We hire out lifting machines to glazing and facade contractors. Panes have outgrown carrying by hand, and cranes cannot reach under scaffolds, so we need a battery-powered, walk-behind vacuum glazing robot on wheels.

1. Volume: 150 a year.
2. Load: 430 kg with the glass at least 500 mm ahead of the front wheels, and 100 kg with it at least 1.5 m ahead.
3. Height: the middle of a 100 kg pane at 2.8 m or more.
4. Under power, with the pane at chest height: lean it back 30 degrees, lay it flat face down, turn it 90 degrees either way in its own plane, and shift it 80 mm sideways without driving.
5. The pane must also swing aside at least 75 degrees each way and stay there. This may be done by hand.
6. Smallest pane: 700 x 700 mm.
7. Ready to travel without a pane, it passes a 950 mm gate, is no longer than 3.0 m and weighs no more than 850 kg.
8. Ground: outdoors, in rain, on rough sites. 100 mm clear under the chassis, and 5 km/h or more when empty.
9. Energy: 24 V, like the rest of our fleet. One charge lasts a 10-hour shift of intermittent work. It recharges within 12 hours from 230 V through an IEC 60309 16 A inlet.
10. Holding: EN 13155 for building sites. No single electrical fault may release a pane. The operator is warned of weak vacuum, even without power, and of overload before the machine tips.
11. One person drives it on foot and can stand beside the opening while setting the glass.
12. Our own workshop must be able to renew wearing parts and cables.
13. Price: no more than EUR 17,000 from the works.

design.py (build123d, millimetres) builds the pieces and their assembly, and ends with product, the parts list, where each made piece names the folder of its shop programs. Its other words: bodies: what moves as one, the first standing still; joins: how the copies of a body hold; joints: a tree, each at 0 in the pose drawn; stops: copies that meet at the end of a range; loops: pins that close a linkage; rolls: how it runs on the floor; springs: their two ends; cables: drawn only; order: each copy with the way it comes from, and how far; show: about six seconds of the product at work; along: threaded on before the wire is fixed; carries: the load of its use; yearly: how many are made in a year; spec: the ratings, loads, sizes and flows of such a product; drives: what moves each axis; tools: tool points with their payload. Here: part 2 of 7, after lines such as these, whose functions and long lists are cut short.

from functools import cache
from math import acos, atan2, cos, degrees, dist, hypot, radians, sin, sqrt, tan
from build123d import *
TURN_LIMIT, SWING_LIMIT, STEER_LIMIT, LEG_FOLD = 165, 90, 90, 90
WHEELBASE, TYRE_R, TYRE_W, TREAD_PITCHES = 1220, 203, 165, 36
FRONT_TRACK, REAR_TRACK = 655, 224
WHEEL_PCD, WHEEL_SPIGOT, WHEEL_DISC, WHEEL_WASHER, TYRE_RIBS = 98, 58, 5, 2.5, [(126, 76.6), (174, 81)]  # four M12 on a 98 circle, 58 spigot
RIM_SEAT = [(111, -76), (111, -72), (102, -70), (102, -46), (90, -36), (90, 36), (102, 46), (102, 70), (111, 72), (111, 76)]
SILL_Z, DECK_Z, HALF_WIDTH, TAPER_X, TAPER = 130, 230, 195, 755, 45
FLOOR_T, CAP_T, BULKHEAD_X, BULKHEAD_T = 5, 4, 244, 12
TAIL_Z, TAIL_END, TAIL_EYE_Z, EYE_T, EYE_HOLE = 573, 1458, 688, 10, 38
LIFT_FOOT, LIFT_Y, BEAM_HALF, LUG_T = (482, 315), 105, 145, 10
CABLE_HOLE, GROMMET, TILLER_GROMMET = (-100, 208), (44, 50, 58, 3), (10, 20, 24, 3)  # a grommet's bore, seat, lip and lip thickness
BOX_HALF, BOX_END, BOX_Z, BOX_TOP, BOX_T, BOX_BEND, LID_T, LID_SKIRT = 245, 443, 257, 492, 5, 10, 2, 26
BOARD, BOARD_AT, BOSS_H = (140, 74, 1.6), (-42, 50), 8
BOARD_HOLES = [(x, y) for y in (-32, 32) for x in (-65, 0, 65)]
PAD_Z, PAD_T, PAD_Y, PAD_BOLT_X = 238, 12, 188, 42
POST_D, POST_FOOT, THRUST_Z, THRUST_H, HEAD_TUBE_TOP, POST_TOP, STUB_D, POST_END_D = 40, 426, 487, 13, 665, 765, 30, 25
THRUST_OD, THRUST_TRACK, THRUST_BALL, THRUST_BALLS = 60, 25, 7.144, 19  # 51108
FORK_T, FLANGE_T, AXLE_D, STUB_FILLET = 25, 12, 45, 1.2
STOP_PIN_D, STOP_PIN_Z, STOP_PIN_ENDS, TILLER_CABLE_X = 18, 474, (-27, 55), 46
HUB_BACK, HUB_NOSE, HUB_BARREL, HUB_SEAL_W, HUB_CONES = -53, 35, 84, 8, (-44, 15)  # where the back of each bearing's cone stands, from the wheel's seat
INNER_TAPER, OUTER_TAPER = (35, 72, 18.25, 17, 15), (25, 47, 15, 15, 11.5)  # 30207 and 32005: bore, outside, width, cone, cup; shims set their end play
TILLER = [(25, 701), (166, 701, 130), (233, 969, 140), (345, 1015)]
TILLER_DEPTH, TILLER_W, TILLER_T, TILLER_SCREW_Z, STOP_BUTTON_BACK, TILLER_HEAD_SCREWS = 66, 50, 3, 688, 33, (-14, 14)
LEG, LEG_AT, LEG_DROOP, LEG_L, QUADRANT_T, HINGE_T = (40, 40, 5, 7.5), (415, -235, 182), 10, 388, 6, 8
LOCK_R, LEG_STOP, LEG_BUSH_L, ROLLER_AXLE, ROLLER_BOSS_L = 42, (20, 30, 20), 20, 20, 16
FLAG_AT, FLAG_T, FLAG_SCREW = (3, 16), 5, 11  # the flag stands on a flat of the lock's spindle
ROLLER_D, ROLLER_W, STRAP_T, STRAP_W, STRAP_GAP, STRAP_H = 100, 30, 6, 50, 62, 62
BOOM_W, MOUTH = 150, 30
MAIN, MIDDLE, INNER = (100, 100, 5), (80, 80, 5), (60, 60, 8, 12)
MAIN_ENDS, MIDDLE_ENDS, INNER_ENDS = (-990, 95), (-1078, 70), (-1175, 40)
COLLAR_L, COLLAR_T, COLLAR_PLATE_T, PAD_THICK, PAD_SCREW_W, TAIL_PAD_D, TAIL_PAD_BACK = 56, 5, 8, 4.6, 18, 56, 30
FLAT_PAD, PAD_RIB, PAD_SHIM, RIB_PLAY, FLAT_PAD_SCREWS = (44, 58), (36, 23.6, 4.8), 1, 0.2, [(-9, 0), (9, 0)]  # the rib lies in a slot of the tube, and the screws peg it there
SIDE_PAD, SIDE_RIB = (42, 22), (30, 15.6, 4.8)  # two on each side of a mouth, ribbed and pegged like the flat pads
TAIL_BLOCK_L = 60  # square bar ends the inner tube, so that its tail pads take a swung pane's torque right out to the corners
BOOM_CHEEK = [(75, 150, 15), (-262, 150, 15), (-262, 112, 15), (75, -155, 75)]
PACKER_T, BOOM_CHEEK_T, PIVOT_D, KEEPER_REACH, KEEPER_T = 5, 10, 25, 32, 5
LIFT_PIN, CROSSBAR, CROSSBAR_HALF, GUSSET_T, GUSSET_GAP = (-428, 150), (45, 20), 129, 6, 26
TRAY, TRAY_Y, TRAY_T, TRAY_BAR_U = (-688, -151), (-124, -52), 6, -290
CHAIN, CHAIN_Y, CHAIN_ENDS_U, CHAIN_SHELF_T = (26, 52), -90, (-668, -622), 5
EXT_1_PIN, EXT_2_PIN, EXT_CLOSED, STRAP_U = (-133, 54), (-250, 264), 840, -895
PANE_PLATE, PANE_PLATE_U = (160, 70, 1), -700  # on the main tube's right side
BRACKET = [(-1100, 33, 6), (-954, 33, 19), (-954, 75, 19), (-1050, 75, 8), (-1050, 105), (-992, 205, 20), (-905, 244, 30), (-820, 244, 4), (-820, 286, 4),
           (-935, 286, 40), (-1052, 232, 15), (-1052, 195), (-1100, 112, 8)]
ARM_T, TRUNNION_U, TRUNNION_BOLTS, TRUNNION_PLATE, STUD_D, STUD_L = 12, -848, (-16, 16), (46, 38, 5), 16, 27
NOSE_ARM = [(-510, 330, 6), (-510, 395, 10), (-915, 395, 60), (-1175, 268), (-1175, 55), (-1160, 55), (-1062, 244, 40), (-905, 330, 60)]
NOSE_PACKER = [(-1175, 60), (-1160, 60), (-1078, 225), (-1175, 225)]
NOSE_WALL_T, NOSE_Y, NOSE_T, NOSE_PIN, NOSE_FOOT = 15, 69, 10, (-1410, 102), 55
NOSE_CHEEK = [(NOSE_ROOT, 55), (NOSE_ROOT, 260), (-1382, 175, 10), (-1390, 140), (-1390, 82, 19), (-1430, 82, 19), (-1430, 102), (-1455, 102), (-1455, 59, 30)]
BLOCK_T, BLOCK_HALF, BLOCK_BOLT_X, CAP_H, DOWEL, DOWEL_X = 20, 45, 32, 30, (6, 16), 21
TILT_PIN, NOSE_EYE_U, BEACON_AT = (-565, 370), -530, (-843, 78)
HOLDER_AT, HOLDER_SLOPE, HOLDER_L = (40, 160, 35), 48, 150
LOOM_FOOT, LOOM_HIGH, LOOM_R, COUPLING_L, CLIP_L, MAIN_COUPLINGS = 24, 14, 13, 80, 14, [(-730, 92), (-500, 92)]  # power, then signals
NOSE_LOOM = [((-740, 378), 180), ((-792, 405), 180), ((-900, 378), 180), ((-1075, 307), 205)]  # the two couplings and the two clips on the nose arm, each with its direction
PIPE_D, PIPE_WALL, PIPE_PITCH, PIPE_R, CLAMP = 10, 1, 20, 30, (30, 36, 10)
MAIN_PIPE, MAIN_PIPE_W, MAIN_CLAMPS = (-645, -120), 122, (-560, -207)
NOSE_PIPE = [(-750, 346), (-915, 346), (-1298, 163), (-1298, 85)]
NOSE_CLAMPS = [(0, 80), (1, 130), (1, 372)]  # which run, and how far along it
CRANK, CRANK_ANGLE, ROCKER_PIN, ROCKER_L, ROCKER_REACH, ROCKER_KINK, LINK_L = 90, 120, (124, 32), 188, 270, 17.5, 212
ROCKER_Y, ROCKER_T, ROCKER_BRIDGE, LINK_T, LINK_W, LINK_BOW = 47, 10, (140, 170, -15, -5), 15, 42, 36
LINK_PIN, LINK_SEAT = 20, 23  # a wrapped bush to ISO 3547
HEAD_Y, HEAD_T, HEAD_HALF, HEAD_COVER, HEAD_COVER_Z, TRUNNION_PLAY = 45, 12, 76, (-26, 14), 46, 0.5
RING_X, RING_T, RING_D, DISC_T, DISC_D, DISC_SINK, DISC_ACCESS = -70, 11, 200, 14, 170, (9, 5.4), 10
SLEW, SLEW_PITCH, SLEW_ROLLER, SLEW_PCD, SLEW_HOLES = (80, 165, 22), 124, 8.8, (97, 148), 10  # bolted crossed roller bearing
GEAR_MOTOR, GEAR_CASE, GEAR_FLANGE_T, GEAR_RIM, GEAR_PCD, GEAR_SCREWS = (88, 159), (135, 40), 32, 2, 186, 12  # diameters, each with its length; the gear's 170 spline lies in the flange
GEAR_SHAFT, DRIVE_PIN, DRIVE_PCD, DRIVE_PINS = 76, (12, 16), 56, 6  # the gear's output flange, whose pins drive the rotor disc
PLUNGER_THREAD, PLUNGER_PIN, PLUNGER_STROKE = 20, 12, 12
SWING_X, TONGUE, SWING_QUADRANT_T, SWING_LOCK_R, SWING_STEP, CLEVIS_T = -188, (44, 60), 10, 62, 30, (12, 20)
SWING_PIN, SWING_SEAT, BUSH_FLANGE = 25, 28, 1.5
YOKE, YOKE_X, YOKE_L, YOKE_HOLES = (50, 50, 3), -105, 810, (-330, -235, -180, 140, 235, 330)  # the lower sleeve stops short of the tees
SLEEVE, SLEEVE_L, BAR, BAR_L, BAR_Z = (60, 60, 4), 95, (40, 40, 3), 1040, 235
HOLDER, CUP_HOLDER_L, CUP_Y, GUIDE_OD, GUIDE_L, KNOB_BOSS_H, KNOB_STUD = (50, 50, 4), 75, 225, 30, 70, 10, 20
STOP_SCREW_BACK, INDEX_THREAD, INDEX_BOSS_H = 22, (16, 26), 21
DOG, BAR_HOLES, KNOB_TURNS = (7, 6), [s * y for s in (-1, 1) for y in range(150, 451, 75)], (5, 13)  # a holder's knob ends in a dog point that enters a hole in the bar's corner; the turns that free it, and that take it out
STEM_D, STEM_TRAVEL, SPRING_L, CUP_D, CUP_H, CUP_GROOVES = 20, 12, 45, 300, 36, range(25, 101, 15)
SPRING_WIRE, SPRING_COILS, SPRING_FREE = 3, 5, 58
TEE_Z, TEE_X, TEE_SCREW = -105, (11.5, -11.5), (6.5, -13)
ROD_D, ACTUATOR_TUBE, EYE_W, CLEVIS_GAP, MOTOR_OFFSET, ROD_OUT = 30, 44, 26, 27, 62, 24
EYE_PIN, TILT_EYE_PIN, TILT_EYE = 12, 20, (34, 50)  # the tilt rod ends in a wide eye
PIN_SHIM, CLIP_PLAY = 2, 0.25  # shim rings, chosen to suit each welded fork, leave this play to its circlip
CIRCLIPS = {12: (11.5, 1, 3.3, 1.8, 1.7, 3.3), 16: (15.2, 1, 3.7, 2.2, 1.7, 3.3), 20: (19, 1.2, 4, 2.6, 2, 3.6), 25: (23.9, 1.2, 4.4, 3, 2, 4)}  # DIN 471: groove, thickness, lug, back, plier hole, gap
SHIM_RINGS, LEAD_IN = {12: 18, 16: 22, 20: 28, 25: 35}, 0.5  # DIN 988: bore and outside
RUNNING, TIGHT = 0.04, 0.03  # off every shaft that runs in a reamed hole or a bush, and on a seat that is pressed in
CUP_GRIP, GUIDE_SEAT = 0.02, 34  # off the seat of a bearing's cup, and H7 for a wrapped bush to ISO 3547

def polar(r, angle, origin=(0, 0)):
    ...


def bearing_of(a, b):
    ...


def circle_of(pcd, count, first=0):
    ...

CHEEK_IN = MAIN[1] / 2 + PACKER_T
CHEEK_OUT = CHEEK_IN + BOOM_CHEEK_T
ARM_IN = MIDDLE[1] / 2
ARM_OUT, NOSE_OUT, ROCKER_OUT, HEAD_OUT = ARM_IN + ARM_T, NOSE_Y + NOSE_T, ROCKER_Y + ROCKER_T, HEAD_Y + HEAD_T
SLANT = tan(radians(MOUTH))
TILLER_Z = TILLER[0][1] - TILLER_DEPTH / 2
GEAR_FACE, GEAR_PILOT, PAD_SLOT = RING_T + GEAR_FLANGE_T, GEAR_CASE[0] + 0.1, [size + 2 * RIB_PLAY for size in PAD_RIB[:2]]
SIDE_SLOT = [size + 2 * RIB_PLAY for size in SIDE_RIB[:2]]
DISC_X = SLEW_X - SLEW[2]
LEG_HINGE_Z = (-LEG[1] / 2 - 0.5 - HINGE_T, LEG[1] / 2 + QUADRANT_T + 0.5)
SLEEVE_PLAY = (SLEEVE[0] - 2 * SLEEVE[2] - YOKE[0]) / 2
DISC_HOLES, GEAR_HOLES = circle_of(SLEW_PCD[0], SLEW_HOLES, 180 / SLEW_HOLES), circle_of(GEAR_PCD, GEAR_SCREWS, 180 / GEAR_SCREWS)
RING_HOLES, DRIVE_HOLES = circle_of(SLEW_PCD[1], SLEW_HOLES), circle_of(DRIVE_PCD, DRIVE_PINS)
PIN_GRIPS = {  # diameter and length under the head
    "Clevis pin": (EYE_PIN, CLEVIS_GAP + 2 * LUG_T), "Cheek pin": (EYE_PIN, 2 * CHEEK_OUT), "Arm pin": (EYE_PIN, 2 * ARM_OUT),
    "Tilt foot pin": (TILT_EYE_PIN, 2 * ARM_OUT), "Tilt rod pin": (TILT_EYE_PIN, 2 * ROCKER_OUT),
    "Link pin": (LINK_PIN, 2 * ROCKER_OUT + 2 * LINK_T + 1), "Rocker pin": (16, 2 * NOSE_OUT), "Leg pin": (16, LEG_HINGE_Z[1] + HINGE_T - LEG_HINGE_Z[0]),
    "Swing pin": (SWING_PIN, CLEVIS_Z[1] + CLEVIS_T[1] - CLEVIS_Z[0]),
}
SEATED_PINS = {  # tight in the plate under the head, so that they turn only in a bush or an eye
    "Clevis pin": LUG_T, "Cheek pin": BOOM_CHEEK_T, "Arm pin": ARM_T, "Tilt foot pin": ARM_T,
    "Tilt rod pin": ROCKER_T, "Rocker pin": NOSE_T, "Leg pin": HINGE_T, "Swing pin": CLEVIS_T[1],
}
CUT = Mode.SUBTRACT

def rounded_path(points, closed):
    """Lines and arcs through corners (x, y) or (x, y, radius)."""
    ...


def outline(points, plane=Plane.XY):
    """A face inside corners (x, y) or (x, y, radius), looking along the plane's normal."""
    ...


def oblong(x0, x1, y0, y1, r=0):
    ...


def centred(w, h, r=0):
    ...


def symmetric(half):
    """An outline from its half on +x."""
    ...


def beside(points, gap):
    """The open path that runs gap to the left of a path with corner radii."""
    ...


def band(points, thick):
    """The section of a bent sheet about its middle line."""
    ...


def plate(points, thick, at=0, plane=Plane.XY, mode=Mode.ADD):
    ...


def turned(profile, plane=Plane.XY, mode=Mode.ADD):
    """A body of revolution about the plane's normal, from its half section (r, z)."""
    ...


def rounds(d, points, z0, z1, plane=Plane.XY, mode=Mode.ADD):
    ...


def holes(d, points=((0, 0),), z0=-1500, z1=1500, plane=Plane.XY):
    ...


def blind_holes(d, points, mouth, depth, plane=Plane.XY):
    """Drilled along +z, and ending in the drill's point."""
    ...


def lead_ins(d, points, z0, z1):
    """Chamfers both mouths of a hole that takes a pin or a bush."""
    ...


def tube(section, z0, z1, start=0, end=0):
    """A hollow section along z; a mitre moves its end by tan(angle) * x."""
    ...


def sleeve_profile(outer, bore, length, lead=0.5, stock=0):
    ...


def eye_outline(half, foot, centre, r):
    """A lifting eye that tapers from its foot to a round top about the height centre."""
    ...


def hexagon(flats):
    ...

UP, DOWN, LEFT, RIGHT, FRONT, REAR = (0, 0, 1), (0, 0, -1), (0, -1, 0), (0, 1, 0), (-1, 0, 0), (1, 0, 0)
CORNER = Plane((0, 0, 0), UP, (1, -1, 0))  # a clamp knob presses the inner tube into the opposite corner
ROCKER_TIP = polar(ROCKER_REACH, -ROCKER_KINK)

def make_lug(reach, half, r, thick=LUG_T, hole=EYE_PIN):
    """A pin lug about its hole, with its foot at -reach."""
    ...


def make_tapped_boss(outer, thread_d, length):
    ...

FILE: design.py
def make_post_flange():
    with BuildPart() as p:
        plate(centred(106, 90, 10), FLANGE_T)
    return p.part


def make_steering_leg():
    top = POST_FOOT - FLANGE_T
    with BuildPart() as p:
        plate([(-44, top), (-40, TYRE_R - 40, 39), (40, TYRE_R - 40, 39), (44, top)], FORK_T)
        holes(AXLE_D + 0.4, [(0, TYRE_R)])
    return p.part


def make_rear_axle():
    """The seal runs on its middle; each stub carries the inner cone behind a fillet, and the outer one against its shims."""
    shoulder, outer = [REAR_TRACK / 2 + z for z in HUB_CONES]
    r, big, small, shims, end = AXLE_D / 2, INNER_TAPER[0] / 2, OUTER_TAPER[0] / 2, outer - OUTER_TAPER[3] - PIN_SHIM, outer - 0.5
    half = [(r, shoulder - 1), (r - 1, shoulder), (big, shoulder, STUB_FILLET), (big, shoulder + INNER_TAPER[3] + 1), (big - 2, shims), (small, shims), (small, end - 1), (small - 1, end), (0, end)]
    with BuildPart() as p:
        turned([(a, -z, *fillet_r) for a, z, *fillet_r in half[::-1]] + half)
        holes(10, z0=end - 26)  # M10
        holes(10, z1=26 - end)
    return p.part


def make_rear_hub():
    big, small, barrel, spigot = (INNER_TAPER[1] - CUP_GRIP) / 2, (OUTER_TAPER[1] - CUP_GRIP) / 2, HUB_BARREL / 2, WHEEL_SPIGOT / 2 - 0.1
    inner, outer = HUB_CONES[0] + INNER_TAPER[2], HUB_CONES[1] - OUTER_TAPER[2]
    with BuildPart() as p:
        turned([(big + 0.5, HUB_BACK), (barrel - 1, HUB_BACK), (barrel, HUB_BACK + 1), (barrel, -FLANGE_T), (61, -FLANGE_T), (62, 1 - FLANGE_T), (62, -1), (61, 0), (spigot, 0),
                (spigot, HUB_NOSE - 1), (spigot - 1, HUB_NOSE), (small + 0.5, HUB_NOSE), (small, HUB_NOSE - 0.5), (small, outer), (20.5, outer), (20.5, inner + 4),
                (big - 4, inner + 4), (big - 4, inner), (big, inner), (big, HUB_BACK + 0.5)])
        holes(12, circle_of(WHEEL_PCD, 4))  # M12
    return p.part


def make_tiller_hub():
    with BuildPart() as p:
        plate(centred(2 * TILLER[0][0], TILLER_W - 2 * TILLER_T), TILLER_DEPTH)
        holes(STUB_D)
        holes(10.2, [(0, TILLER_SCREW_Z - TILLER_Z)], z1=0, plane=Plane.YZ)
        holes(10, [(0, TILLER_SCREW_Z - TILLER_Z)], z0=0, plane=Plane.YZ)  # M10
    return p.part


def tiller_end(back, up):
    way = bearing_of(*TILLER[-2:])
    return polar(up, way + 90, polar(-back, way, TILLER[-1]))


def make_tiller_side():
    with BuildPart() as p:
        plate(band([(-TILLER[0][0], TILLER[0][1]), *TILLER[1:]], TILLER_DEPTH), TILLER_T)
        holes(5.5, [tiller_end(11, up) for up in TILLER_HEAD_SCREWS])
    return p.part


def make_tiller_strip(way, hole_at, hole_way, d):
    half = TILLER_W / 2 - TILLER_T
    with BuildPart() as p:
        plate(band(beside(TILLER, way * (TILLER_DEPTH - TILLER_T) / 2), TILLER_T), 2 * half, -half)
        holes(d, z0=-8, z1=8, plane=Plane((*hole_at, 0), z_dir=(*polar(1, hole_way), 0)))
    return p.part


def make_tiller_top():
    return make_tiller_strip(1, tiller_end(STOP_BUTTON_BACK, TILLER_DEPTH / 2), bearing_of(*TILLER[-2:]) + 90, 22.3)


def make_tiller_bottom():
    return make_tiller_strip(-1, (TILLER_CABLE_X, TILLER_Z), 90, TILLER_GROMMET[1])


# ================================================================ support legs
def make_leg_hinge(z):
    """Its inner edge meets the side rail, which stands at the leg's droop to it."""
    edge = (-HALF_WIDTH - LEG_AT[1] + z * sin(radians(LEG_DROOP))) / cos(radians(LEG_DROOP))
    with BuildPart() as p:
        plate([(-45, edge), (-45, -64, 18), (22, -64, 18), (52, 8, 12), (52, edge)], HINGE_T)
        holes(16)
    return p.part


def make_upper_leg_hinge():
    with BuildPart() as p:
        add(make_leg_hinge(LEG_HINGE_Z[1]))
        holes(PLUNGER_THREAD, [(0, -LOCK_R)])  # M20 x 1.5
    return p.part


def make_lower_leg_hinge():
    return make_leg_hinge(LEG_HINGE_Z[0])


def make_leg_stop():
    """The leg's flank meets one face when it stands out, and its tail the next when it is stowed."""
    with BuildPart() as p:
        plate(centred(*LEG_STOP[:2]), LEG_STOP[2])
    return p.part


def make_leg_tube():
    with BuildPart() as p:
        tube(LEG, -28, LEG_L, end=-LEG_DROOP)
        holes(24.2, plane=Plane.YZ)
        holes(PLUNGER_PIN + 1, [(0, LOCK_R)], 0, plane=Plane.YZ)
    return p.part


def make_leg_sleeve():
    with BuildPart() as p:
        turned(sleeve_profile(24, 18, LEG[1] + QUADRANT_T))
    return p.part


def make_leg_quadrant():
    with BuildPart() as p:
        plate([(17, 17, 12), (-56, 17, 10), (-56, -56, 50), (17, -56, 10)], QUADRANT_T)
        holes(24.4)
        holes(PLUNGER_PIN + 0.8, [(0, -LOCK_R), (-LOCK_R, 0)])
    return p.part


def make_roller_plate():
    """z runs outward along the rollers' axle, y up."""
    with BuildPart() as p:
        plate([(-STRAP_W / 2, -28, 12), (STRAP_W / 2, -28, 12), (STRAP_W / 2, STRAP_H), (-STRAP_W / 2, STRAP_H)], STRAP_T)
        holes(13.5)
    return p.part


def make_roller_boss():
    return make_tapped_boss(24, 12, ROLLER_BOSS_L)  # M12, inside the leg


def make_roller_strap():
    top, far = STRAP_H + STRAP_T / 2, STRAP_GAP + 1.5 * STRAP_T
    with BuildPart() as p:
        plate(band([(top, 1), (top, far, 3 * STRAP_T), (-28, far)], STRAP_T), STRAP_W, -STRAP_W / 2, Plane.YZ)
        fillet(p.edges().filter_by(Axis.Z).group_by(Axis.Y)[0], 12)
        holes(13.5)
    return p.part


def make_roller():
    with BuildPart() as p:
        turned(sleeve_profile(ROLLER_D, ROLLER_AXLE + 0.3, ROLLER_W, 1.5))
    return p.part


def make_roller_sleeve():
    with BuildPart() as p:
        turned(sleeve_profile(ROLLER_AXLE, 12.5, STRAP_GAP))
    return p.part


def make_lock_flag():
    with BuildPart() as p:
        plate([(-8, 0), (8, 0), (8, 56, 4), (-20, 14, 8)], FLAG_T)
        holes(5.5, [(0, FLAG_SCREW)])
    return p.part


# ================================================================ booms
def pad_screws(mouth):
    """The middles of the two pads on one side of a mouth, where their screws stand, in u and w."""
    return [(mouth + COLLAR_L / 2 + s * PAD_SCREW_W * SLANT, BOOM_W + s * PAD_SCREW_W) for s in (-1, 1)]


def flat_pad_u(mouth, section, way):
    return mouth + COLLAR_L / 2 + way * section[0] / 2 * SLANT


def pad_slots(section, ends):
    """For each pad of a mouth: its wall's outward axis in the tube's own frame, its middle along the tube and aside, and its slot's length and width."""
    flat = [((-way, 0, 0), flat_pad_u(ends[0], section, way), 0, *PAD_SLOT) for way in (1, -1)]
    return flat + [((0, way, 0), u, way * (BOOM_W - w), *SIDE_SLOT) for way in (1, -1) for u, w in pad_screws(ends[0])]


def mouth_features(section, ends):
    tube(section, *ends, start=-MOUTH)
    for wall, u, aside, length, width in pad_slots(section, ends):
        low, high, end = aside - width / 2, aside + width / 2, u + length / 2
        plate([(u - COLLAR_L, low), (end, low, width / 2), (end, high, width / 2), (u - COLLAR_L, high)], section[0], 0, Plane((0, 0, 0), UP, wall), CUT)


def tail_pad_seats(end):
    """For the pegs of the four tail pads"""
    for plane in (Plane.XZ, Plane.YZ):
        holes(16, [(0, end - TAIL_PAD_BACK)], plane=plane)


def make_main_tube():
    with BuildPart() as p:
        mouth_features(MAIN, MAIN_ENDS)
        holes(5, [(BOOM_W - w - LOOM_FOOT, u) for u, w in MAIN_COUPLINGS], 0, plane=Plane.XZ)  # M5
    return p.part


def make_middle_tube():
    with BuildPart() as p:
        mouth_features(MIDDLE, MIDDLE_ENDS)
        tail_pad_seats(MIDDLE_ENDS[1])
    return p.part


def make_inner_tube():
    with BuildPart() as p:
        tube(INNER, INNER_ENDS[0], INNER_ENDS[1] - TAIL_BLOCK_L)
        holes(6, [(0, INNER_ENDS[1] - 2 * TAIL_BLOCK_L)], 0, plane=Plane.YZ)  # vent
    return p.part


def make_tail_block():
    with BuildPart() as p:
        plate(centred(*INNER[:2]), TAIL_BLOCK_L, INNER_ENDS[1] - TAIL_BLOCK_L)
        tail_pad_seats(INNER_ENDS[1])
    return p.part


def slanted(u0, u1, half):
    """A band parallel to the mouth, about the boom's axis."""
    return [(u0 - half * SLANT, -half), (u1 - half * SLANT, -half), (u1 + half * SLANT, half), (u0 + half * SLANT, half)]


def make_side_pad():
    with BuildPart() as p:
        plate(centred(*SIDE_PAD, 3), PAD_THICK)
        plate(centred(*SIDE_RIB[:2], SIDE_RIB[1] / 2), SIDE_RIB[2], PAD_THICK)
        holes(8.2)
    return p.part


def make_flat_pad():
    thick = PAD_THICK - PAD_SHIM
    with BuildPart() as p:
        plate(centred(*FLAT_PAD, 4), thick)
        plate(centred(*PAD_RIB[:2], PAD_RIB[1] / 2), PAD_RIB[2], thick)
        holes(8.2, FLAT_PAD_SCREWS)
    return p.part


def make_pad_shim():
    with BuildPart() as p:
        plate(centred(*FLAT_PAD, 4), PAD_SHIM)
        plate(centred(*PAD_SLOT, PAD_SLOT[1] / 2), PAD_SHIM, mode=CUT)
    return p.part


def make_tail_pad():
    r = TAIL_PAD_D / 2
    with BuildPart() as p:
        turned([(0, -4.5), (7.55, -4.5), (8.05, -4), (8.05, 0), (r, 0), (r, PAD_THICK - 1), (r - 1, PAD_THICK), (0, PAD_THICK)])
    return p.part


def make_boom_cap():
    with BuildPart() as p:
        plate(centred(MAIN[1] - 4, MAIN[0] - 4, 8), CAP_T)
    return p.part


def make_boom_eye():
    with BuildPart() as p:
        plate(eye_outline(40, 0, 56, 32), EYE_T)
        holes(EYE_HOLE, [(0, 56)])
    return p.part


def make_pane_plate():
    """Engraved with the longest pane, from front to back, that may be laid flat.
    Boom in: 1.0 m with the pane's middle 1.2 m up, 1.5 m with it 1.5 m up. One extension right out: 1.8 m and 2.3 m."""
    with BuildPart() as p:
        plate(centred(*PANE_PLATE[:2], 5), PANE_PLATE[2])
    return p.part


def make_collar_side():
    with BuildPart() as p:
        plate([(MAIN_ENDS[0] + u, BOOM_W + w, 2) for u, w in slanted(0, COLLAR_L, MAIN[0] / 2 + COLLAR_T)], COLLAR_T)
        holes(8, pad_screws(MAIN_ENDS[0]))  # M8
    return p.part


def make_collar_plate(width):
    with BuildPart() as p:
        plate(centred(COLLAR_L - 10, width), COLLAR_PLATE_T)
        holes(8, FLAT_PAD_SCREWS)  # M8
    return p.part


def make_main_collar_plate():
    return make_collar_plate(MAIN[1])


def make_middle_collar_plate():
    return make_collar_plate(MIDDLE[1])


def make_boom_cheek():
    with BuildPart() as p:
        plate(BOOM_CHEEK, BOOM_CHEEK_T)
        holes(PIVOT_D)
        holes(EYE_PIN, [EXT_1_PIN])
        holes(8, [(0, KEEPER_REACH)])  # M8
        holes(6, [(MAIN_CLAMPS[1], MAIN_PIPE_W)])  # M6
    return p.part


def make_cheek_packer():
    """A doubler that is welded to the tube all round; it stands 10 beyond the cheek's top and ends, for the cheek's own fillet."""
    with BuildPart() as p:
        plate(oblong(BOOM_CHEEK[1][0] - 10, BOOM_CHEEK[0][0] + 10, BOOM_W - 40, BOOM_W + 10, 6), PACKER_T)
        holes(9, [(MAIN_CLAMPS[1], MAIN_PIPE_W)])
    return p.part


def make_boss(inner, pin=EYE_PIN, gap=CLEVIS_GAP):
    """Fills the room between a side plate and an actuator's eye."""
    with BuildPart() as p:
        turned(sleeve_profile(pin + 12, pin, inner - gap / 2))
    return p.part


def make_cheek_boss():
    return make_boss(CHEEK_IN)


def make_arm_boss():
    return make_boss(ARM_IN)


def make_tilt_foot_boss():
    return make_boss(ARM_IN, TILT_EYE_PIN)


def make_rocker_boss():
    return make_boss(ROCKER_Y, TILT_EYE_PIN, TILT_EYE[1] + 1)


def make_pivot_pin():
    r, length = (PIVOT_D - RUNNING) / 2, 2 * CHEEK_OUT + KEEPER_T + 4
    with BuildPart() as p:
        turned([(0, -length), (r - 1.5, -length), (r, 1.5 - length), (r, -0.5), (r - 0.5, 0), (0, 0)])
    return p.part


def make_pin_keeper():
    with BuildPart() as p:
        with BuildSketch() as s:
            Circle(22)
            with Locations((0, KEEPER_REACH)):
                Circle(14)
            lean = 90 - degrees(acos(8 / KEEPER_REACH))
            add(outline(symmetric([polar(22, lean), polar(14, lean, (0, KEEPER_REACH))])))
        extrude(s.sketch, KEEPER_T)
        holes(PIVOT_D + 0.2)
        holes(9, [(0, KEEPER_REACH)])
    return p.part


def make_lift_crossbar():
    with BuildPart() as p:
        plate(centred(CROSSBAR[0], 2 * CROSSBAR_HALF), CROSSBAR[1])
    return p.part


def make_lift_lug():
    return make_lug(BOOM_W + MAIN[0] / 2 - LIFT_PIN[1], CROSSBAR[0] / 2, 17)


def make_lift_gusset():
    """Under the crossbar, between the tube's side and the inner lug; in y and w."""
    wall, lug, top, foot = MAIN[1] / 2, LIFT_Y - CLEVIS_GAP / 2 - LUG_T, BOOM_W + MAIN[0] / 2, BOOM_W - MAIN[0] / 2 + 12
    with BuildPart() as p:
        plate([(wall, foot), (wall + 6, foot), (lug, top - 32), (lug, top), (wall, top)], GUSSET_T)
    return p.part


def make_tray_bar():
    with BuildPart() as p:
        plate(oblong(-CROSSBAR[0] / 2, CROSSBAR[0] / 2, TRAY_Y[0] + 6, 0), CROSSBAR[1])
    return p.part


def make_chain_tray():
    with BuildPart() as p:
        plate(oblong(*TRAY, *TRAY_Y, 5), TRAY_T)
        holes(5, [(CHAIN_ENDS_U[0], CHAIN_Y)])  # M5
    return p.part


def make_chain_shelf():
    with BuildPart() as p:
        plate([(-22, -CHAIN[1] / 2 - 6, 5), (22, -CHAIN[1] / 2 - 6, 5), (22, -ARM_OUT - CHAIN_Y), (-22, -ARM_OUT - CHAIN_Y)], CHAIN_SHELF_T)
        holes(5)  # M5
    return p.part


def make_strap_block():
    with BuildPart() as p:
        plate(centred(ACTUATOR_TUBE + 1, 30), 22)
        holes(6, [(0, 11)], plane=Plane.YZ)  # M6
    return p.part


def make_actuator_strap():
    x, foot, top = ACTUATOR_TUBE / 2 + 1.5, -ACTUATOR_TUBE / 2 - 1.3, BOOM_W - MAIN[0] / 2 - EXT_1_PIN[1]
    with BuildPart() as p:
        plate(band([(-x, top - 2), (-x, foot, 4), (x, foot, 4), (x, top - 2)], 2), 30, -15)
        holes(6.6, [(top - 11, 0)], plane=Plane.YZ)
    return p.part


def make_holder_arm():
    with BuildPart() as p:
        plate(oblong(-20, 20, CHEEK_OUT - HOLDER_AT[1], 26), 5)
    return p.part


def make_remote_holder():
    with BuildPart() as p:
        plate(band([(-32, 26), (-32, 1, 3), (32, 1, 3), (32, 26)], 2), HOLDER_L)
    return p.part


def make_holder_lip():
    with BuildPart() as p:
        plate(oblong(-33, 33, 0, 20, 3), 2)
    return p.part


def make_short_standoff():
    return make_tapped_boss(24, 6, CHEEK_OUT - MAIN[1] / 2)  # M6


def make_long_standoff():
    return make_tapped_boss(24, 6, NOSE_OUT - ARM_OUT)  # M6


def make_middle_bracket():
    with BuildPart() as p:
        plate(BRACKET, ARM_T)
        holes(8, pad_screws(MIDDLE_ENDS[0]))  # M8
        holes(EYE_PIN, [(EXT_1_PIN[0] - EXT_CLOSED, EXT_1_PIN[1])])
        holes(STUD_D, [(TRUNNION_U, EXT_2_PIN[1])])
        holes(5, [(TRUNNION_U + u, EXT_2_PIN[1]) for u in TRUNNION_BOLTS])  # M5
    return p.part


def make_trunnion_stud():
    """The second extension's actuator rocks on two of these; z = 0 lies behind the plate that keeps it in."""
    r, nose = (STUD_D - RUNNING) / 2, TRUNNION_PLATE[2] + 1
    with BuildPart() as p:
        turned([(0, -STUD_L), (r - 1, -STUD_L), (r, 1 - STUD_L), (r, 0), (6, 0), (6, nose - 0.5), (5.5, nose), (0, nose)])
    return p.part


def make_trunnion_plate():
    with BuildPart() as p:
        plate(centred(*TRUNNION_PLATE[:2], 5), TRUNNION_PLATE[2])
        holes(12.5)
        holes(5.5, [(u, 0) for u in TRUNNION_BOLTS])
    return p.part


def make_nose_arm():
    with BuildPart() as p:
        plate(NOSE_ARM, ARM_T)
        holes(EYE_PIN, [(EXT_2_PIN[0] - EXT_CLOSED, EXT_2_PIN[1])])
        holes(TILT_EYE_PIN, [TILT_PIN])
        holes(5, [polar(LOOM_FOOT, way + 90, at) for at, way in NOSE_LOOM])  # M5
    return p.part


def make_nose_packer():
    with BuildPart() as p:
        plate(NOSE_PACKER, ARM_IN - INNER[1] / 2)
    return p.part


def make_nose_wall():
    with BuildPart() as p:
        plate(oblong(-NOSE_OUT - 3, NOSE_OUT + 3, NOSE_FOOT, NOSE_ARM[3][1], 3), NOSE_WALL_T)
    return p.part


def nose_clamps():
    """Middle and direction of each clamp on the nose's pipes."""
    ways = [bearing_of(a, b) for a, b in zip(NOSE_PIPE, NOSE_PIPE[1:])]
    return [(polar(far, ways[run], NOSE_PIPE[run]), ways[run]) for run, far in NOSE_CLAMPS]


def make_nose_cheek():
    with BuildPart() as p:
        plate(NOSE_CHEEK, NOSE_T)
        holes(16, [(NOSE_PIN[0] + ROCKER_PIN[0], NOSE_PIN[1] + ROCKER_PIN[1])])
        holes(6, [nose_clamps()[2][0]])  # M6
    return p.part


def make_bearing_half(height, bolt, stock):
    """One half of a split block for a 28 bush, with its joint face on y = 0; two dowels locate the halves, which are bored as one."""
    ear = BLOCK_HALF - 22
    with BuildPart() as p:
        plate(symmetric([(BLOCK_HALF, -stock), (BLOCK_HALF, height - 8, 3), (ear, height - 8), (ear - 8, height + 4, 8)]), BLOCK_T)
        holes(28)
        holes(bolt, [(BLOCK_T / 2, s * BLOCK_BOLT_X) for s in (-1, 1)], plane=Plane.ZX)
        blind_holes(DOWEL[0], [(BLOCK_T / 2, s * DOWEL_X) for s in (-1, 1)], 0, DOWEL[1] / 2 + 2, Plane.ZX)
    return p.part


def make_bearing_block(stock=0):
    return make_bearing_half(CAP_H + 6, 8, stock)  # M8


def make_bearing_cap(stock=0):
    return make_bearing_half(CAP_H, 9, stock)


def make_nose_eye():
    with BuildPart() as p:
        plate([(ARM_IN, 0), *eye_outline(ARM_IN, 50, 78, 32), (-ARM_IN, 0)], EYE_T)
        holes(EYE_HOLE, [(0, 78)])
    return p.part


def make_beacon_shelf():
    with BuildPart() as p:
        plate([(-26, ARM_OUT - BEACON_AT[1]), (26, ARM_OUT - BEACON_AT[1]), (26, 26, 20), (-26, 26, 20)], 5)
        holes(12.5)
    return p.part


def pipe_path(offset):
    return beside([NOSE_PIPE[0], *[(*c, PIPE_R + offset) for c in NOSE_PIPE[1:-1]], NOSE_PIPE[-1]], offset)


def make_pipe(path):
    line = rounded_path(path, False)
    with BuildPart() as p:
        with BuildSketch(Plane((*path[0][:2], 0), z_dir=(*polar(1, bearing_of(*path[:2])), 0))):
            Circle(PIPE_D / 2)
            Circle(PIPE_D / 2 - PIPE_WALL, mode=CUT)
        sweep(path=line)
    return p.part


def make_boom_pipe():
    return make_pipe([(u, 0) for u in MAIN_PIPE])


def make_upper_nose_pipe():
    return make_pipe(pipe_path(-PIPE_PITCH / 2))


def make_lower_nose_pipe():
    return make_pipe(pipe_path(PIPE_PITCH / 2))


# ================================================================ pins
def make_pin(name):
    """A headed pin with a DIN 471 groove, from quenched and tempered bar; z = 0 is the underside of its head."""
    d, grip = PIN_GRIPS[name]
    r, head, (groove, thick, *_) = (d - RUNNING) / 2, d / 2 + 4, CIRCLIPS[d]
    a, b = -grip - PIN_SHIM - CLIP_PLAY, -grip - PIN_SHIM - CLIP_PLAY - thick - 0.1
    seat = [((d + TIGHT) / 2, 0), ((d + TIGHT) / 2, -SEATED_PINS[name]), (r, -SEATED_PINS[name] - 0.5)] if name in SEATED_PINS else [(r, 0)]
    with BuildPart() as p:
        turned([(0, 4), (head - 1, 4), (head, 3), (head, 0), *seat, (r, a), (groove / 2, a), (groove / 2, b), (r, b), (r, b - 1.5), (r - 0.8, b - 2.3), (0, b - 2.3)])
    return p.part


# ================================================================ tilt linkage and head
def make_rocker():
    way = bearing_of((ROCKER_L, 0), ROCKER_TIP)
    tip = [(*polar(21, way + turn, polar(21, way, ROCKER_TIP)), 20) for turn in (-90, 90)]
    with BuildPart() as p:
        plate([(-26, -26, 24), (ROCKER_L - 14, -30, 30), *tip, (ROCKER_L + 12, 28, 40), (-26, 26, 24)], ROCKER_T)
        holes(28.2)
        holes(LINK_PIN, [(ROCKER_L, 0)])
        holes(TILT_EYE_PIN, [ROCKER_TIP])
    return p.part


def make_rocker_bridge():
    with BuildPart() as p:
        plate(oblong(*ROCKER_BRIDGE[:2], -ROCKER_Y, ROCKER_Y), ROCKER_BRIDGE[3] - ROCKER_BRIDGE[2])
    return p.part


def make_rocker_hub():
    with BuildPart() as p:
        turned(sleeve_profile(28, 18, 2 * NOSE_Y - 1))
    return p.part


def make_tilt_link():
    with BuildPart() as p:
        with BuildSketch() as s:
            SlotArc(Edge.make_three_point_arc((0, 0), (LINK_L / 2, LINK_BOW), (LINK_L, 0)), LINK_W)
        extrude(s.sketch, LINK_T)
        holes(LINK_SEAT, [(0, 0), (LINK_L, 0)])
        holes(6, [(LINK_L / 2, LINK_BOW)])  # it hangs by this in the zinc bath
        lead_ins(LINK_SEAT, [(0, 0), (LINK_L, 0)], 0, LINK_T)
    return p.part


def make_head_side():
    crank, top, back, half = polar(CRANK, CRANK_ANGLE), HEAD_HALF, RING_X + GEAR_CASE[1] + 2, 52
    notch = [(RING_X, half), (back, half, 6), (back, -half, 6), (RING_X, -half)]  # clears the gear's case
    with BuildPart() as p:
        plate([(RING_X, -top), (0, -top, 20), (40, -20, 25), (40, 25, 25), (crank[0] + 24, crank[1] + 19, 18), (crank[0] - 19, crank[1] + 19, 18), (RING_X, top), *notch], HEAD_T)
        holes(LINK_PIN, [crank])
        holes(25.2)
    return p.part


def make_head_cover():
    with BuildPart() as p:
        plate(oblong(*HEAD_COVER, -HEAD_Y, HEAD_Y), CAP_T)
    return p.part


def make_trunnion(stock=0):
    stub, shoulder, end = (PIVOT_D - RUNNING) / 2, NOSE_OUT - BUSH_FLANGE - TRUNNION_PLAY + stock, NOSE_OUT + BLOCK_T + TRUNNION_PLAY
    r = stub + stock
    with BuildPart() as p:
        turned([(0, HEAD_Y + 2), (stub, HEAD_Y + 2), (stub, HEAD_OUT), (17.5, HEAD_OUT), (17.5, shoulder), (r, shoulder), (r, end - 0.8), (r - 0.8, end), (0, end)])
        holes(8, z0=end - 24)  # M8
    return p.part


def make_ring_plate(stock=0):
    with BuildPart() as p:
        rounds(RING_D, [(0, 0)], 0, RING_T + stock)
        holes(GEAR_PILOT - stock)
        holes(GEAR_PILOT + 1, z1=2)  # relief
        holes(6, GEAR_HOLES)  # M6
    return p.part

def make_rotor_disc(stock=0):
    """z = 0 lies on the bearing's inner ring; the hub runs back through it and takes the gear's drive pins."""
    land, spigot, back = SLEW_PITCH / 2 - 5, SLEW[0] / 2 - 0.02 + stock, 2 - SLEW[2]
    with BuildPart() as p:
        turned([(0, back), (spigot - 1, back), (spigot, back + 1), (spigot, -stock), (land, -stock), (land, 1), (DISC_D / 2, 1), (DISC_D / 2, DISC_T - 1), (DISC_D / 2 - 1, DISC_T), (0, DISC_T)])
        blind_holes(DRIVE_PIN[0], DRIVE_HOLES, back, DRIVE_PIN[1] + 3)
        holes(5.5, DISC_HOLES)
        holes(DISC_SINK[0], DISC_HOLES, DISC_T - DISC_SINK[1])
        holes(DISC_ACCESS, RING_HOLES)
    return p.part


def make_swing_tongue():
    with BuildPart() as p:
        plate(oblong(-24, DISC_X - DISC_T - SWING_X, -TONGUE[0] / 2, TONGUE[0] / 2), TONGUE[1] - SWING_QUADRANT_T)
        holes(SWING_SEAT)
    return p.part


def make_swing_quadrant():
    r, root = SWING_LOCK_R + 14, DISC_X - DISC_T - SWING_X
    with BuildPart() as p:
        plate([(root, -TONGUE[0] / 2), (root, TONGUE[0] / 2), (12, r, 8), (-r, r, r - 1), (-r, -r, r - 1), (12, -r, 8)], SWING_QUADRANT_T)
        holes(SWING_SEAT)
        holes(PLUNGER_PIN + 0.5, [polar(SWING_LOCK_R, a) for a in range(180 - SWING_LIMIT, 181 + SWING_LIMIT, SWING_STEP)])
    return p.part


# ================================================================ yoke
def make_clevis_plate(thick):
    """Its straight flanks meet the rotor disc at the ends of the swing."""
    half, back, slot = DISC_X - DISC_T - SWING_X, YOKE_X + YOKE[0] / 2, YOKE[1] / 2 + 0.2
    edge = [(28, 20, 14), (-30, half, 10), (back - 36, half, 4), (back - 36, slot), (back, slot)]
    with BuildPart() as p:
        plate(edge + [(x, -y, *r) for x, y, *r in edge[::-1]], thick)
        holes(SWING_PIN)
    return p.part


def make_lower_clevis_plate():
    return make_clevis_plate(CLEVIS_T[0])


def make_upper_clevis_plate():
    with BuildPart() as p:
        add(make_clevis_plate(CLEVIS_T[1]))
        holes(PLUNGER_THREAD, [(-SWING_LOCK_R, 0)])  # M20 x 1.5
    return p.part


def make_yoke_spine():
    with BuildPart() as p:
        tube(YOKE, -YOKE_L / 2, YOKE_L / 2)
        holes(8.5, [(0, z) for z in YOKE_HOLES], 0, plane=Plane.YZ)
        holes(3, [(x + TEE_SCREW[0], TEE_Z + TEE_SCREW[1]) for x in TEE_X], 0, plane=Plane.XZ)  # M3
        holes(6.6, [(0, s * (YOKE_L / 2 - STOP_SCREW_BACK)) for s in (-1, 1)], plane=Plane.YZ)
    return p.part


def make_spine_sleeve():
    with BuildPart() as p:
        tube(SLEEVE, -SLEEVE_L / 2, SLEEVE_L / 2)
        holes(11, z0=0, plane=CORNER)
        holes(INDEX_THREAD[0] + 1, [(SLEEVE_PLAY, 0)], 0, plane=Plane.YZ)
    return p.part


def make_crossbar():
    with BuildPart() as p:
        tube(BAR, -BAR_L / 2, BAR_L / 2)
        holes(DOG[0] + 0.3, [(z, 0) for z in BAR_HOLES], 0, plane=CORNER)
        holes(6.6, [(0, s * (BAR_L / 2 - STOP_SCREW_BACK)) for s in (-1, 1)], plane=Plane.YZ)
    return p.part


def make_cup_holder():
    with BuildPart() as p:
        tube(HOLDER, -CUP_HOLDER_L / 2, CUP_HOLDER_L / 2)
        holes(11, z0=0, plane=CORNER)
    return p.part


def make_knob_boss():
    return make_tapped_boss(22, 10, KNOB_BOSS_H)  # M10


def make_plunger_boss():
    return make_tapped_boss(28, INDEX_THREAD[0], INDEX_BOSS_H)  # M16 x 1.5


def make_stem_guide():
    with BuildPart() as p:
        turned(sleeve_profile(GUIDE_OD, STEM_D, GUIDE_L))
    return p.part


def make_cup_stem():
    """Hollow, for the vacuum; z = 0 is the guide's front end, and +z runs to the cup."""
    r, (groove, thick, *_), back = STEM_D / 2 - 0.05, CIRCLIPS[STEM_D], -GUIDE_L
    with BuildPart() as p:
        turned([(0, SPRING_L), (11.5, SPRING_L), (12, SPRING_L - 0.5), (12, STEM_TRAVEL), (r, STEM_TRAVEL), (r, back), (groove / 2, back), (groove / 2, back - thick - 0.1),
                (r, back - thick - 0.1), (r, back - 7), (r - 1, back - 8), (0, back - 8)])
        holes(8.5)
        holes(16, z0=SPRING_L - 22)  # M16 x 1.5 for the cup
        holes(13.16, z1=back + 10)  # G1/4
    return p.part


def make_cup_spring():
    with BuildPart() as p:
        turned(oblong(12.5, 12.5 + SPRING_WIRE, 0, SPRING_L))
    return p.part


def make_logic_board():
    with BuildPart() as p:
        plate(centred(*BOARD[:2]), BOARD[2])
        holes(3.2, BOARD_HOLES)
    return p.part


# ================================================================ standard parts
HEX = {6: (10, 4, 5.2), 8: (13, 5.3, 6.8), 10: (16, 6.4, 8.4), 12: (18, 7.5, 10.8)}  # across flats, bolt head, nut
SOCKET = {3: (5.5, 2.5), 4: (7, 3), 5: (8.5, 4), 6: (10, 5), 8: (13, 6), 10: (16, 8), 12: (18, 10)}  # head, key
LOCK_NUT = {4: (7, 3.2, 5), 6: (10, 5.2, 7), 8: (13, 6.8, 9.2)}  # across flats, hexagon, height
BUTTON = {4: (7.6, 2.2), 5: (9.5, 2.75), 6: (10.5, 3.3), 8: (14, 4.4)}  # head across and high


def shank(d, length):
    return [(d / 2, 0), (d / 2, 0.12 * d - length), (0.38 * d, -length), (0, -length)]


def make_hex_bolt(d, length):
    with BuildPart() as p:
        plate(hexagon(HEX[d][0]), HEX[d][1])
        turned([(0, 0), *shank(d, length)])
    return p.part


def make_cap_screw(d, length):
    with BuildPart() as p:
        turned([(0, d), (SOCKET[d][0] / 2, d), (SOCKET[d][0] / 2, 0), *shank(d, length)])
        plate(hexagon(SOCKET[d][1]), d, d / 2, mode=CUT)
    return p.part


def make_button_screw(d, length):
    r, h = BUTTON[d][0] / 2, BUTTON[d][1]
    with BuildPart() as p:
        turned([(0, h), (0.45 * r, h), (0.85 * r, 0.5 * h), (r, 0.15 * h), (r, 0), *shank(d, length)])
        plate(hexagon(0.62 * d), d, h / 3, mode=CUT)
    return p.part


def make_sunk_screw(d, length):
    with BuildPart() as p:
        turned([(0, 0), (1.12 * d, 0), (d / 2, -0.62 * d), *shank(d, length)[1:]])
        plate(hexagon(0.62 * d), d, -0.4 * d, mode=CUT)
    return p.part


def make_nut(d):
    with BuildPart() as p:
        plate(hexagon(HEX[d][0]), HEX[d][2])
        holes(d)
    return p.part


def make_panel_nut():
    with BuildPart() as p:
        plate(hexagon(14), 5)
        holes(10)
    return p.part


def make_lock_nut(d):
    flats, hexagon_h, height = LOCK_NUT[d]
    with BuildPart() as p:
        plate(hexagon(flats), hexagon_h)
        turned([(0, hexagon_h), (0.47 * flats, hexagon_h), (0.4 * flats, height), (0, height)])
        holes(d)
    return p.part


def make_ring(bore, outer, length):
    with BuildPart() as p:
        turned(oblong(bore / 2, outer / 2, 0, length))
    return p.part


def make_rod(d, length):
    with BuildPart() as p:
        turned([(0, 0), *shank(d, length)])
    return p.part


def make_dowel():
    with BuildPart() as p:
        rounds(DOWEL[0], [(0, 0)], 0, DOWEL[1])
        chamfer(p.edges().filter_by(GeomType.CIRCLE), 0.4)
    return p.part


def make_circlip(d):
    groove, thick, lug, back, hole, gap = CIRCLIPS[d]
    inner, ear = groove / 2, gap / 2 + hole
    with BuildPart() as p:
        with BuildSketch() as flat:
            with Locations((0, 0.2 * back)):
                Circle(inner + 0.8 * back)
            with Locations((-ear, -0.6 * inner), (ear, -0.6 * inner)):
                Rectangle(2 * hole, inner + lug, align=(Align.CENTER, Align.MAX))
            Circle(inner + lug, mode=Mode.INTERSECT)
            Circle(inner, mode=CUT)
            Rectangle(gap, inner + 2 * lug, align=(Align.CENTER, Align.MAX), mode=CUT)
            fillet(flat.vertices(), 0.15 * back)
        extrude(amount=thick)
        holes(hole, [(x, -sqrt((inner + lug - hole) ** 2 - ear**2)) for x in (-ear, ear)])
    return p.part


def make_flanged_bush():
    with BuildPart() as p:
        turned([(12.5, -20), (13.8, -20), (14, -19.4), (14, 0), (17.5, 0), (17.5, 1.5), (12.5, 1.5)])
    return p.part


def make_star_knob(across_lobes, d, stud):
    r, neck, top = across_lobes / 2, 0.2 * across_lobes, 0.62 * across_lobes
    with BuildPart() as p:
        plate([(*polar(r * (0.72 if k % 2 else 1.12), 36 * k), 0.3 * r) for k in range(10)], 0.55 * top, 0.45 * top)
        turned([(0, top / 2), (neck, top / 2), (neck, 0), *shank(d, stud)])
    return p.part


def make_holder_knob():
    with BuildPart() as p:
        add(make_star_knob(56, 10, KNOB_STUD))
        turned([(0, 0), (5, 0), (5, -KNOB_STUD), (DOG[0] / 2, -KNOB_STUD), (DOG[0] / 2, 1 - KNOB_STUD - DOG[1]), (DOG[0] / 2 - 1, -KNOB_STUD - DOG[1]), (0, -KNOB_STUD - DOG[1])])
    return p.part


def make_shim_ring(d):
    return make_ring(d + 0.1, SHIM_RINGS[d], PIN_SHIM)


def make_grease_nipple():
    with BuildPart() as p:
        plate(hexagon(7), 3)
        turned([(0, -4), (3, -4), (3, 3), (2, 5), (3.2, 7.5, 1.5), (2, 10), (0, 10)])
    return p.part


def make_gland():
    with BuildPart() as p:
        plate(hexagon(24), 5)
        turned([(6.5, -BOX_T), (10, -BOX_T), (10, 7), (11.5, 7), (11.5, 20, 4), (6.5, 20)])
        holes(13)
    return p.part


def make_loom_fitting(length, bore=0):
    """A coupling, or with a bore a clip: the loom runs along x, and one screw holds the foot."""
    with BuildPart() as p:
        rounds(2 * LOOM_R, [(0, LOOM_HIGH)], -length / 2, length / 2, Plane.YZ)
        plate(oblong(-CLIP_L / 2, CLIP_L / 2, -6, LOOM_FOOT + 7, 2), 3)
        if bore:
            holes(bore, [(0, LOOM_HIGH)], plane=Plane.YZ)
        holes(5.5, [(0, LOOM_FOOT)])
    return p.part


def make_index_plunger():
    r, thread_l = INDEX_THREAD[0] / 2, INDEX_THREAD[1]
    with BuildPart() as p:
        plate(hexagon(19), 8)
        turned([(0, 37.3), (9, 37.3, 12), (15.5, 31, 4), (15.5, 25, 2), (9.5, 16, 8), (9.5, 8), (r, 8), (r, -thread_l), (4, -thread_l), (4, -thread_l - 7.4), (3.4, -thread_l - 8), (0, -thread_l - 8)])
    return p.part


def make_plunger_body(thread_l):
    with BuildPart() as p:
        plate(hexagon(22), 7)
        rounds(PLUNGER_THREAD, [(0, 0)], -thread_l, 14)
        holes(PLUNGER_PIN + 0.05)
        holes(PLUNGER_PIN + 2, z0=-6, z1=PLUNGER_STROKE - 2)
    return p.part


def plunger_spindle(thread_l, top):
    r, tip = PLUNGER_PIN / 2, 0.5 - thread_l - PLUNGER_STROKE
    turned([(0, top), (r, top), (r, -2), (r + 0.95, -2), (r + 0.95, -6), (r, -6), (r, tip + 1), (r - 1, tip), (0, tip)])


def make_ring_pin():
    with BuildPart() as p:
        plunger_spindle(CLEVIS_T[1], 22)
        with Locations(Pos(0, 0, 31) * Rot(90, 0, 0)):
            Torus(12, 2)
    return p.part


def make_lock_pin():
    with BuildPart() as p:
        plunger_spindle(HINGE_T, FLAG_AT[1] + 20)
        plate(oblong(FLAG_AT[0], PLUNGER_PIN, -PLUNGER_PIN, PLUNGER_PIN), 20, FLAG_AT[1], mode=CUT)
        holes(5, [(0, FLAG_AT[1] + FLAG_SCREW)], plane=Plane.YZ)
    return p.part


def make_chain_end():
    high, wide = CHAIN
    with BuildPart() as p:
        plate(oblong(-wide / 2 - 4, wide / 2 + 4, 0, high + 8, 2), 36, -18, Plane.YZ)
        plate(oblong(-wide / 2 - 0.5, wide / 2 + 0.5, 3, high + 9), 36, -18, Plane.YZ, CUT)
        holes(5.5)
    return p.part


def make_tube_plug(w, wall):
    with BuildPart() as p:
        plate(centred(w, w, 2 * wall), 4)
        plate(centred(w - 2 * wall + 2 * TIGHT, w - 2 * wall + 2 * TIGHT, wall + TIGHT), 14, -14)
        plate(centred(w - 2 * wall - 5, w - 2 * wall - 5, 2), 14, -14, mode=CUT)
    return p.part


def make_earth_lug():
    with BuildPart() as p:
        plate([(-4.25, -4.25, 4.2), (9, -4.25), (9, 4.25), (-4.25, 4.25, 4.2)], 1.7)
        rounds(4.8, [(0, 2.4)], 7, 15.75, Plane.YZ)
        holes(3.1, [(0, 2.4)], 9, plane=Plane.YZ)
        holes(5.3)
    return p.part


def make_edge_guard(length):
    """The edge lies along y; the guard covers its top and turns down over it toward +x."""
    with BuildPart() as p:
        plate([(-8, 0), (0, 0), (0, -2), (2, -2), (2, 2, 1.8), (-8, 2)], length, -length / 2, Plane.XZ)
    return p.part


def make_grooved_washer(bore, outer):
    with BuildPart() as p:
        turned([(bore / 2, 0, 0.6), (outer / 2, 0, 0.6), *oblong(bore / 2, outer / 2, 0, (THRUST_H - 0.55 * THRUST_BALL) / 2)[2:]])
        with Locations((0, 0, THRUST_H / 2 + 0.02 * THRUST_BALL - 0.02)):
            Torus(THRUST_TRACK, 0.52 * THRUST_BALL, mode=CUT)
    return p.part


def make_thrust_washer():
    return make_grooved_washer(POST_D + 2, THRUST_OD)


def make_thrust_balls():
    with BuildPart() as p:
        turned(oblong(THRUST_TRACK - 0.58 * THRUST_BALL, THRUST_TRACK + 0.58 * THRUST_BALL, -0.175 * THRUST_BALL, 0.175 * THRUST_BALL))
        with PolarLocations(THRUST_TRACK, THRUST_BALLS):
            Sphere(THRUST_BALL / 2)
    return p.part


def make_thrust_race():
    return make_grooved_washer(POST_D, THRUST_OD - 0.2)


def taper_track(bearing, z):
    """The radius of a taper roller bearing's outer track, z from the back of its cone."""
    return (bearing[0] + bearing[1]) / 4 + 2 + (bearing[3] / 2 - z) * tan(radians(14))


def make_bearing_cone(bearing):
    r, width, edge = bearing[0] / 2, bearing[3], bearing[0] / 24
    with BuildPart() as p:
        turned([(r + edge, 0), (taper_track(bearing, 0), 0), (taper_track(bearing, width), width), (r, width), (r, edge)])
    return p.part


def make_bearing_cup(bearing):
    r, front, back = bearing[1] / 2, bearing[2] - bearing[4], bearing[2]
    with BuildPart() as p:
        turned([(taper_track(bearing, front) + RUNNING / 2, front), (r, front), (r, back - 1), (r - 1, back), (taper_track(bearing, back) + RUNNING / 2, back)])
    return p.part


def make_slew_outer_ring():
    r, track, vee, middle, edge = SLEW[1] / 2, SLEW_PITCH / 2 + 0.25, 0.707 * SLEW_ROLLER, SLEW[2] / 2, SLEW[2] / 20
    with BuildPart() as p:
        turned([(track, 0), (r - edge, 0), (r, edge), (r, SLEW[2] - edge), (r - edge, SLEW[2]), (track, SLEW[2]), (track, middle + vee), (track + vee, middle), (track, middle - vee)])
        holes(5.5, RING_HOLES)
        holes(9.5, RING_HOLES, SLEW[2] - 5.4)
    return p.part


def make_slew_inner_ring():
    r, track, vee, middle, edge = SLEW[0] / 2, SLEW_PITCH / 2, 0.707 * SLEW_ROLLER, SLEW[2] / 2, SLEW[2] / 20
    half = [(r, edge), (r + edge, 0), (track - 0.25, 0), (track - 0.25, middle - vee), (track, middle - vee)]
    with BuildPart() as p:
        turned([*half, (track + vee, middle), *[(x, SLEW[2] - z) for x, z in half[::-1]]])
        holes(5, DISC_HOLES)
    return p.part


# ================================================================ bought units: wheels and drive axle
def make_tyre():
    """z runs outward along the axle."""
    half, crown = TYRE_W / 2, lambda z: TYRE_R - max(abs(z) - 30, 0) / 12
    grooves = [c for z in (-46, -16, 16, 46) for c in ((crown(z - 2.5), z - 2.5), (TYRE_R - 8, z - 2.5), (TYRE_R - 8, z + 2.5), (crown(z + 2.5), z + 2.5))]
    zigzag = [(6 * (-1) ** k, z) for k, z in enumerate((-62, -31, 0, 31, 62))]
    with BuildPart() as p:
        turned([*RIM_SEAT[1:-1][::-1], (113, -72), (150, -half - 3, 100), (198, 6 - half, 14), *grooves, (198, half - 6, 14), (150, half + 3, 100), (113, 72)])
        for r, z in TYRE_RIBS:
            turned(oblong(r - 1.5, r + 1.5, -z - 1.5, z + 1.5, 1.2))
        pitches = [Rot(0, 0, 360 * (k + 0.5) / TREAD_PITCHES) for k in range(TREAD_PITCHES)]
        cross = Solid.extrude(outline(band([(6, -90), *zigzag, (6, 90)], 6.5), Plane.YZ.offset(TYRE_R - 9)), (15, 0, 0))
        notch = Solid.make_box(17, 9, 20, Plane((TYRE_R - 25, 1.5, half - 9)))
        add([at * cross for at in pitches], mode=CUT)
        add([at * Pos(0, 0, z) * notch for at in pitches for z in (0, -2 * half - 2)], mode=CUT)
    return p.part


def make_rim():
    inside = [(108, 76), (99, 72.5), (98.5, 48), (86.5, 37), (86.5, 16), (76, WHEEL_DISC, 8), (WHEEL_SPIGOT / 2, WHEEL_DISC), (WHEEL_SPIGOT / 2, 0), (86.5, 0), (86.5, -37),
              (98.5, -48), (99, -72.5), (108, -76)]
    with BuildPart() as p:
        turned(RIM_SEAT + inside)
        holes(13.5, circle_of(WHEEL_PCD, 4))
        rounds(9, [(0, 0)], 0, 32, Plane((*polar(91, 45), 40), z_dir=(-1, -1, 1.2)))  # valve
    return p.part


def make_hub_cap():
    with BuildPart() as p:
        turned([(22.3, -8), (23.2, -8), (23.53, -7), (23.53, 0), (26, 0), (26, 1.5), (23.5, 1.5), (23.5, 24, 6), (0, 24), (0, 22.8), (22.3, 22.8, 5)])
    return p.part


def axle_pad_holes():
    return [(a * PAD_BOLT_X, b * PAD_Y) for a in (-1, 1) for b in (-1, 1)]
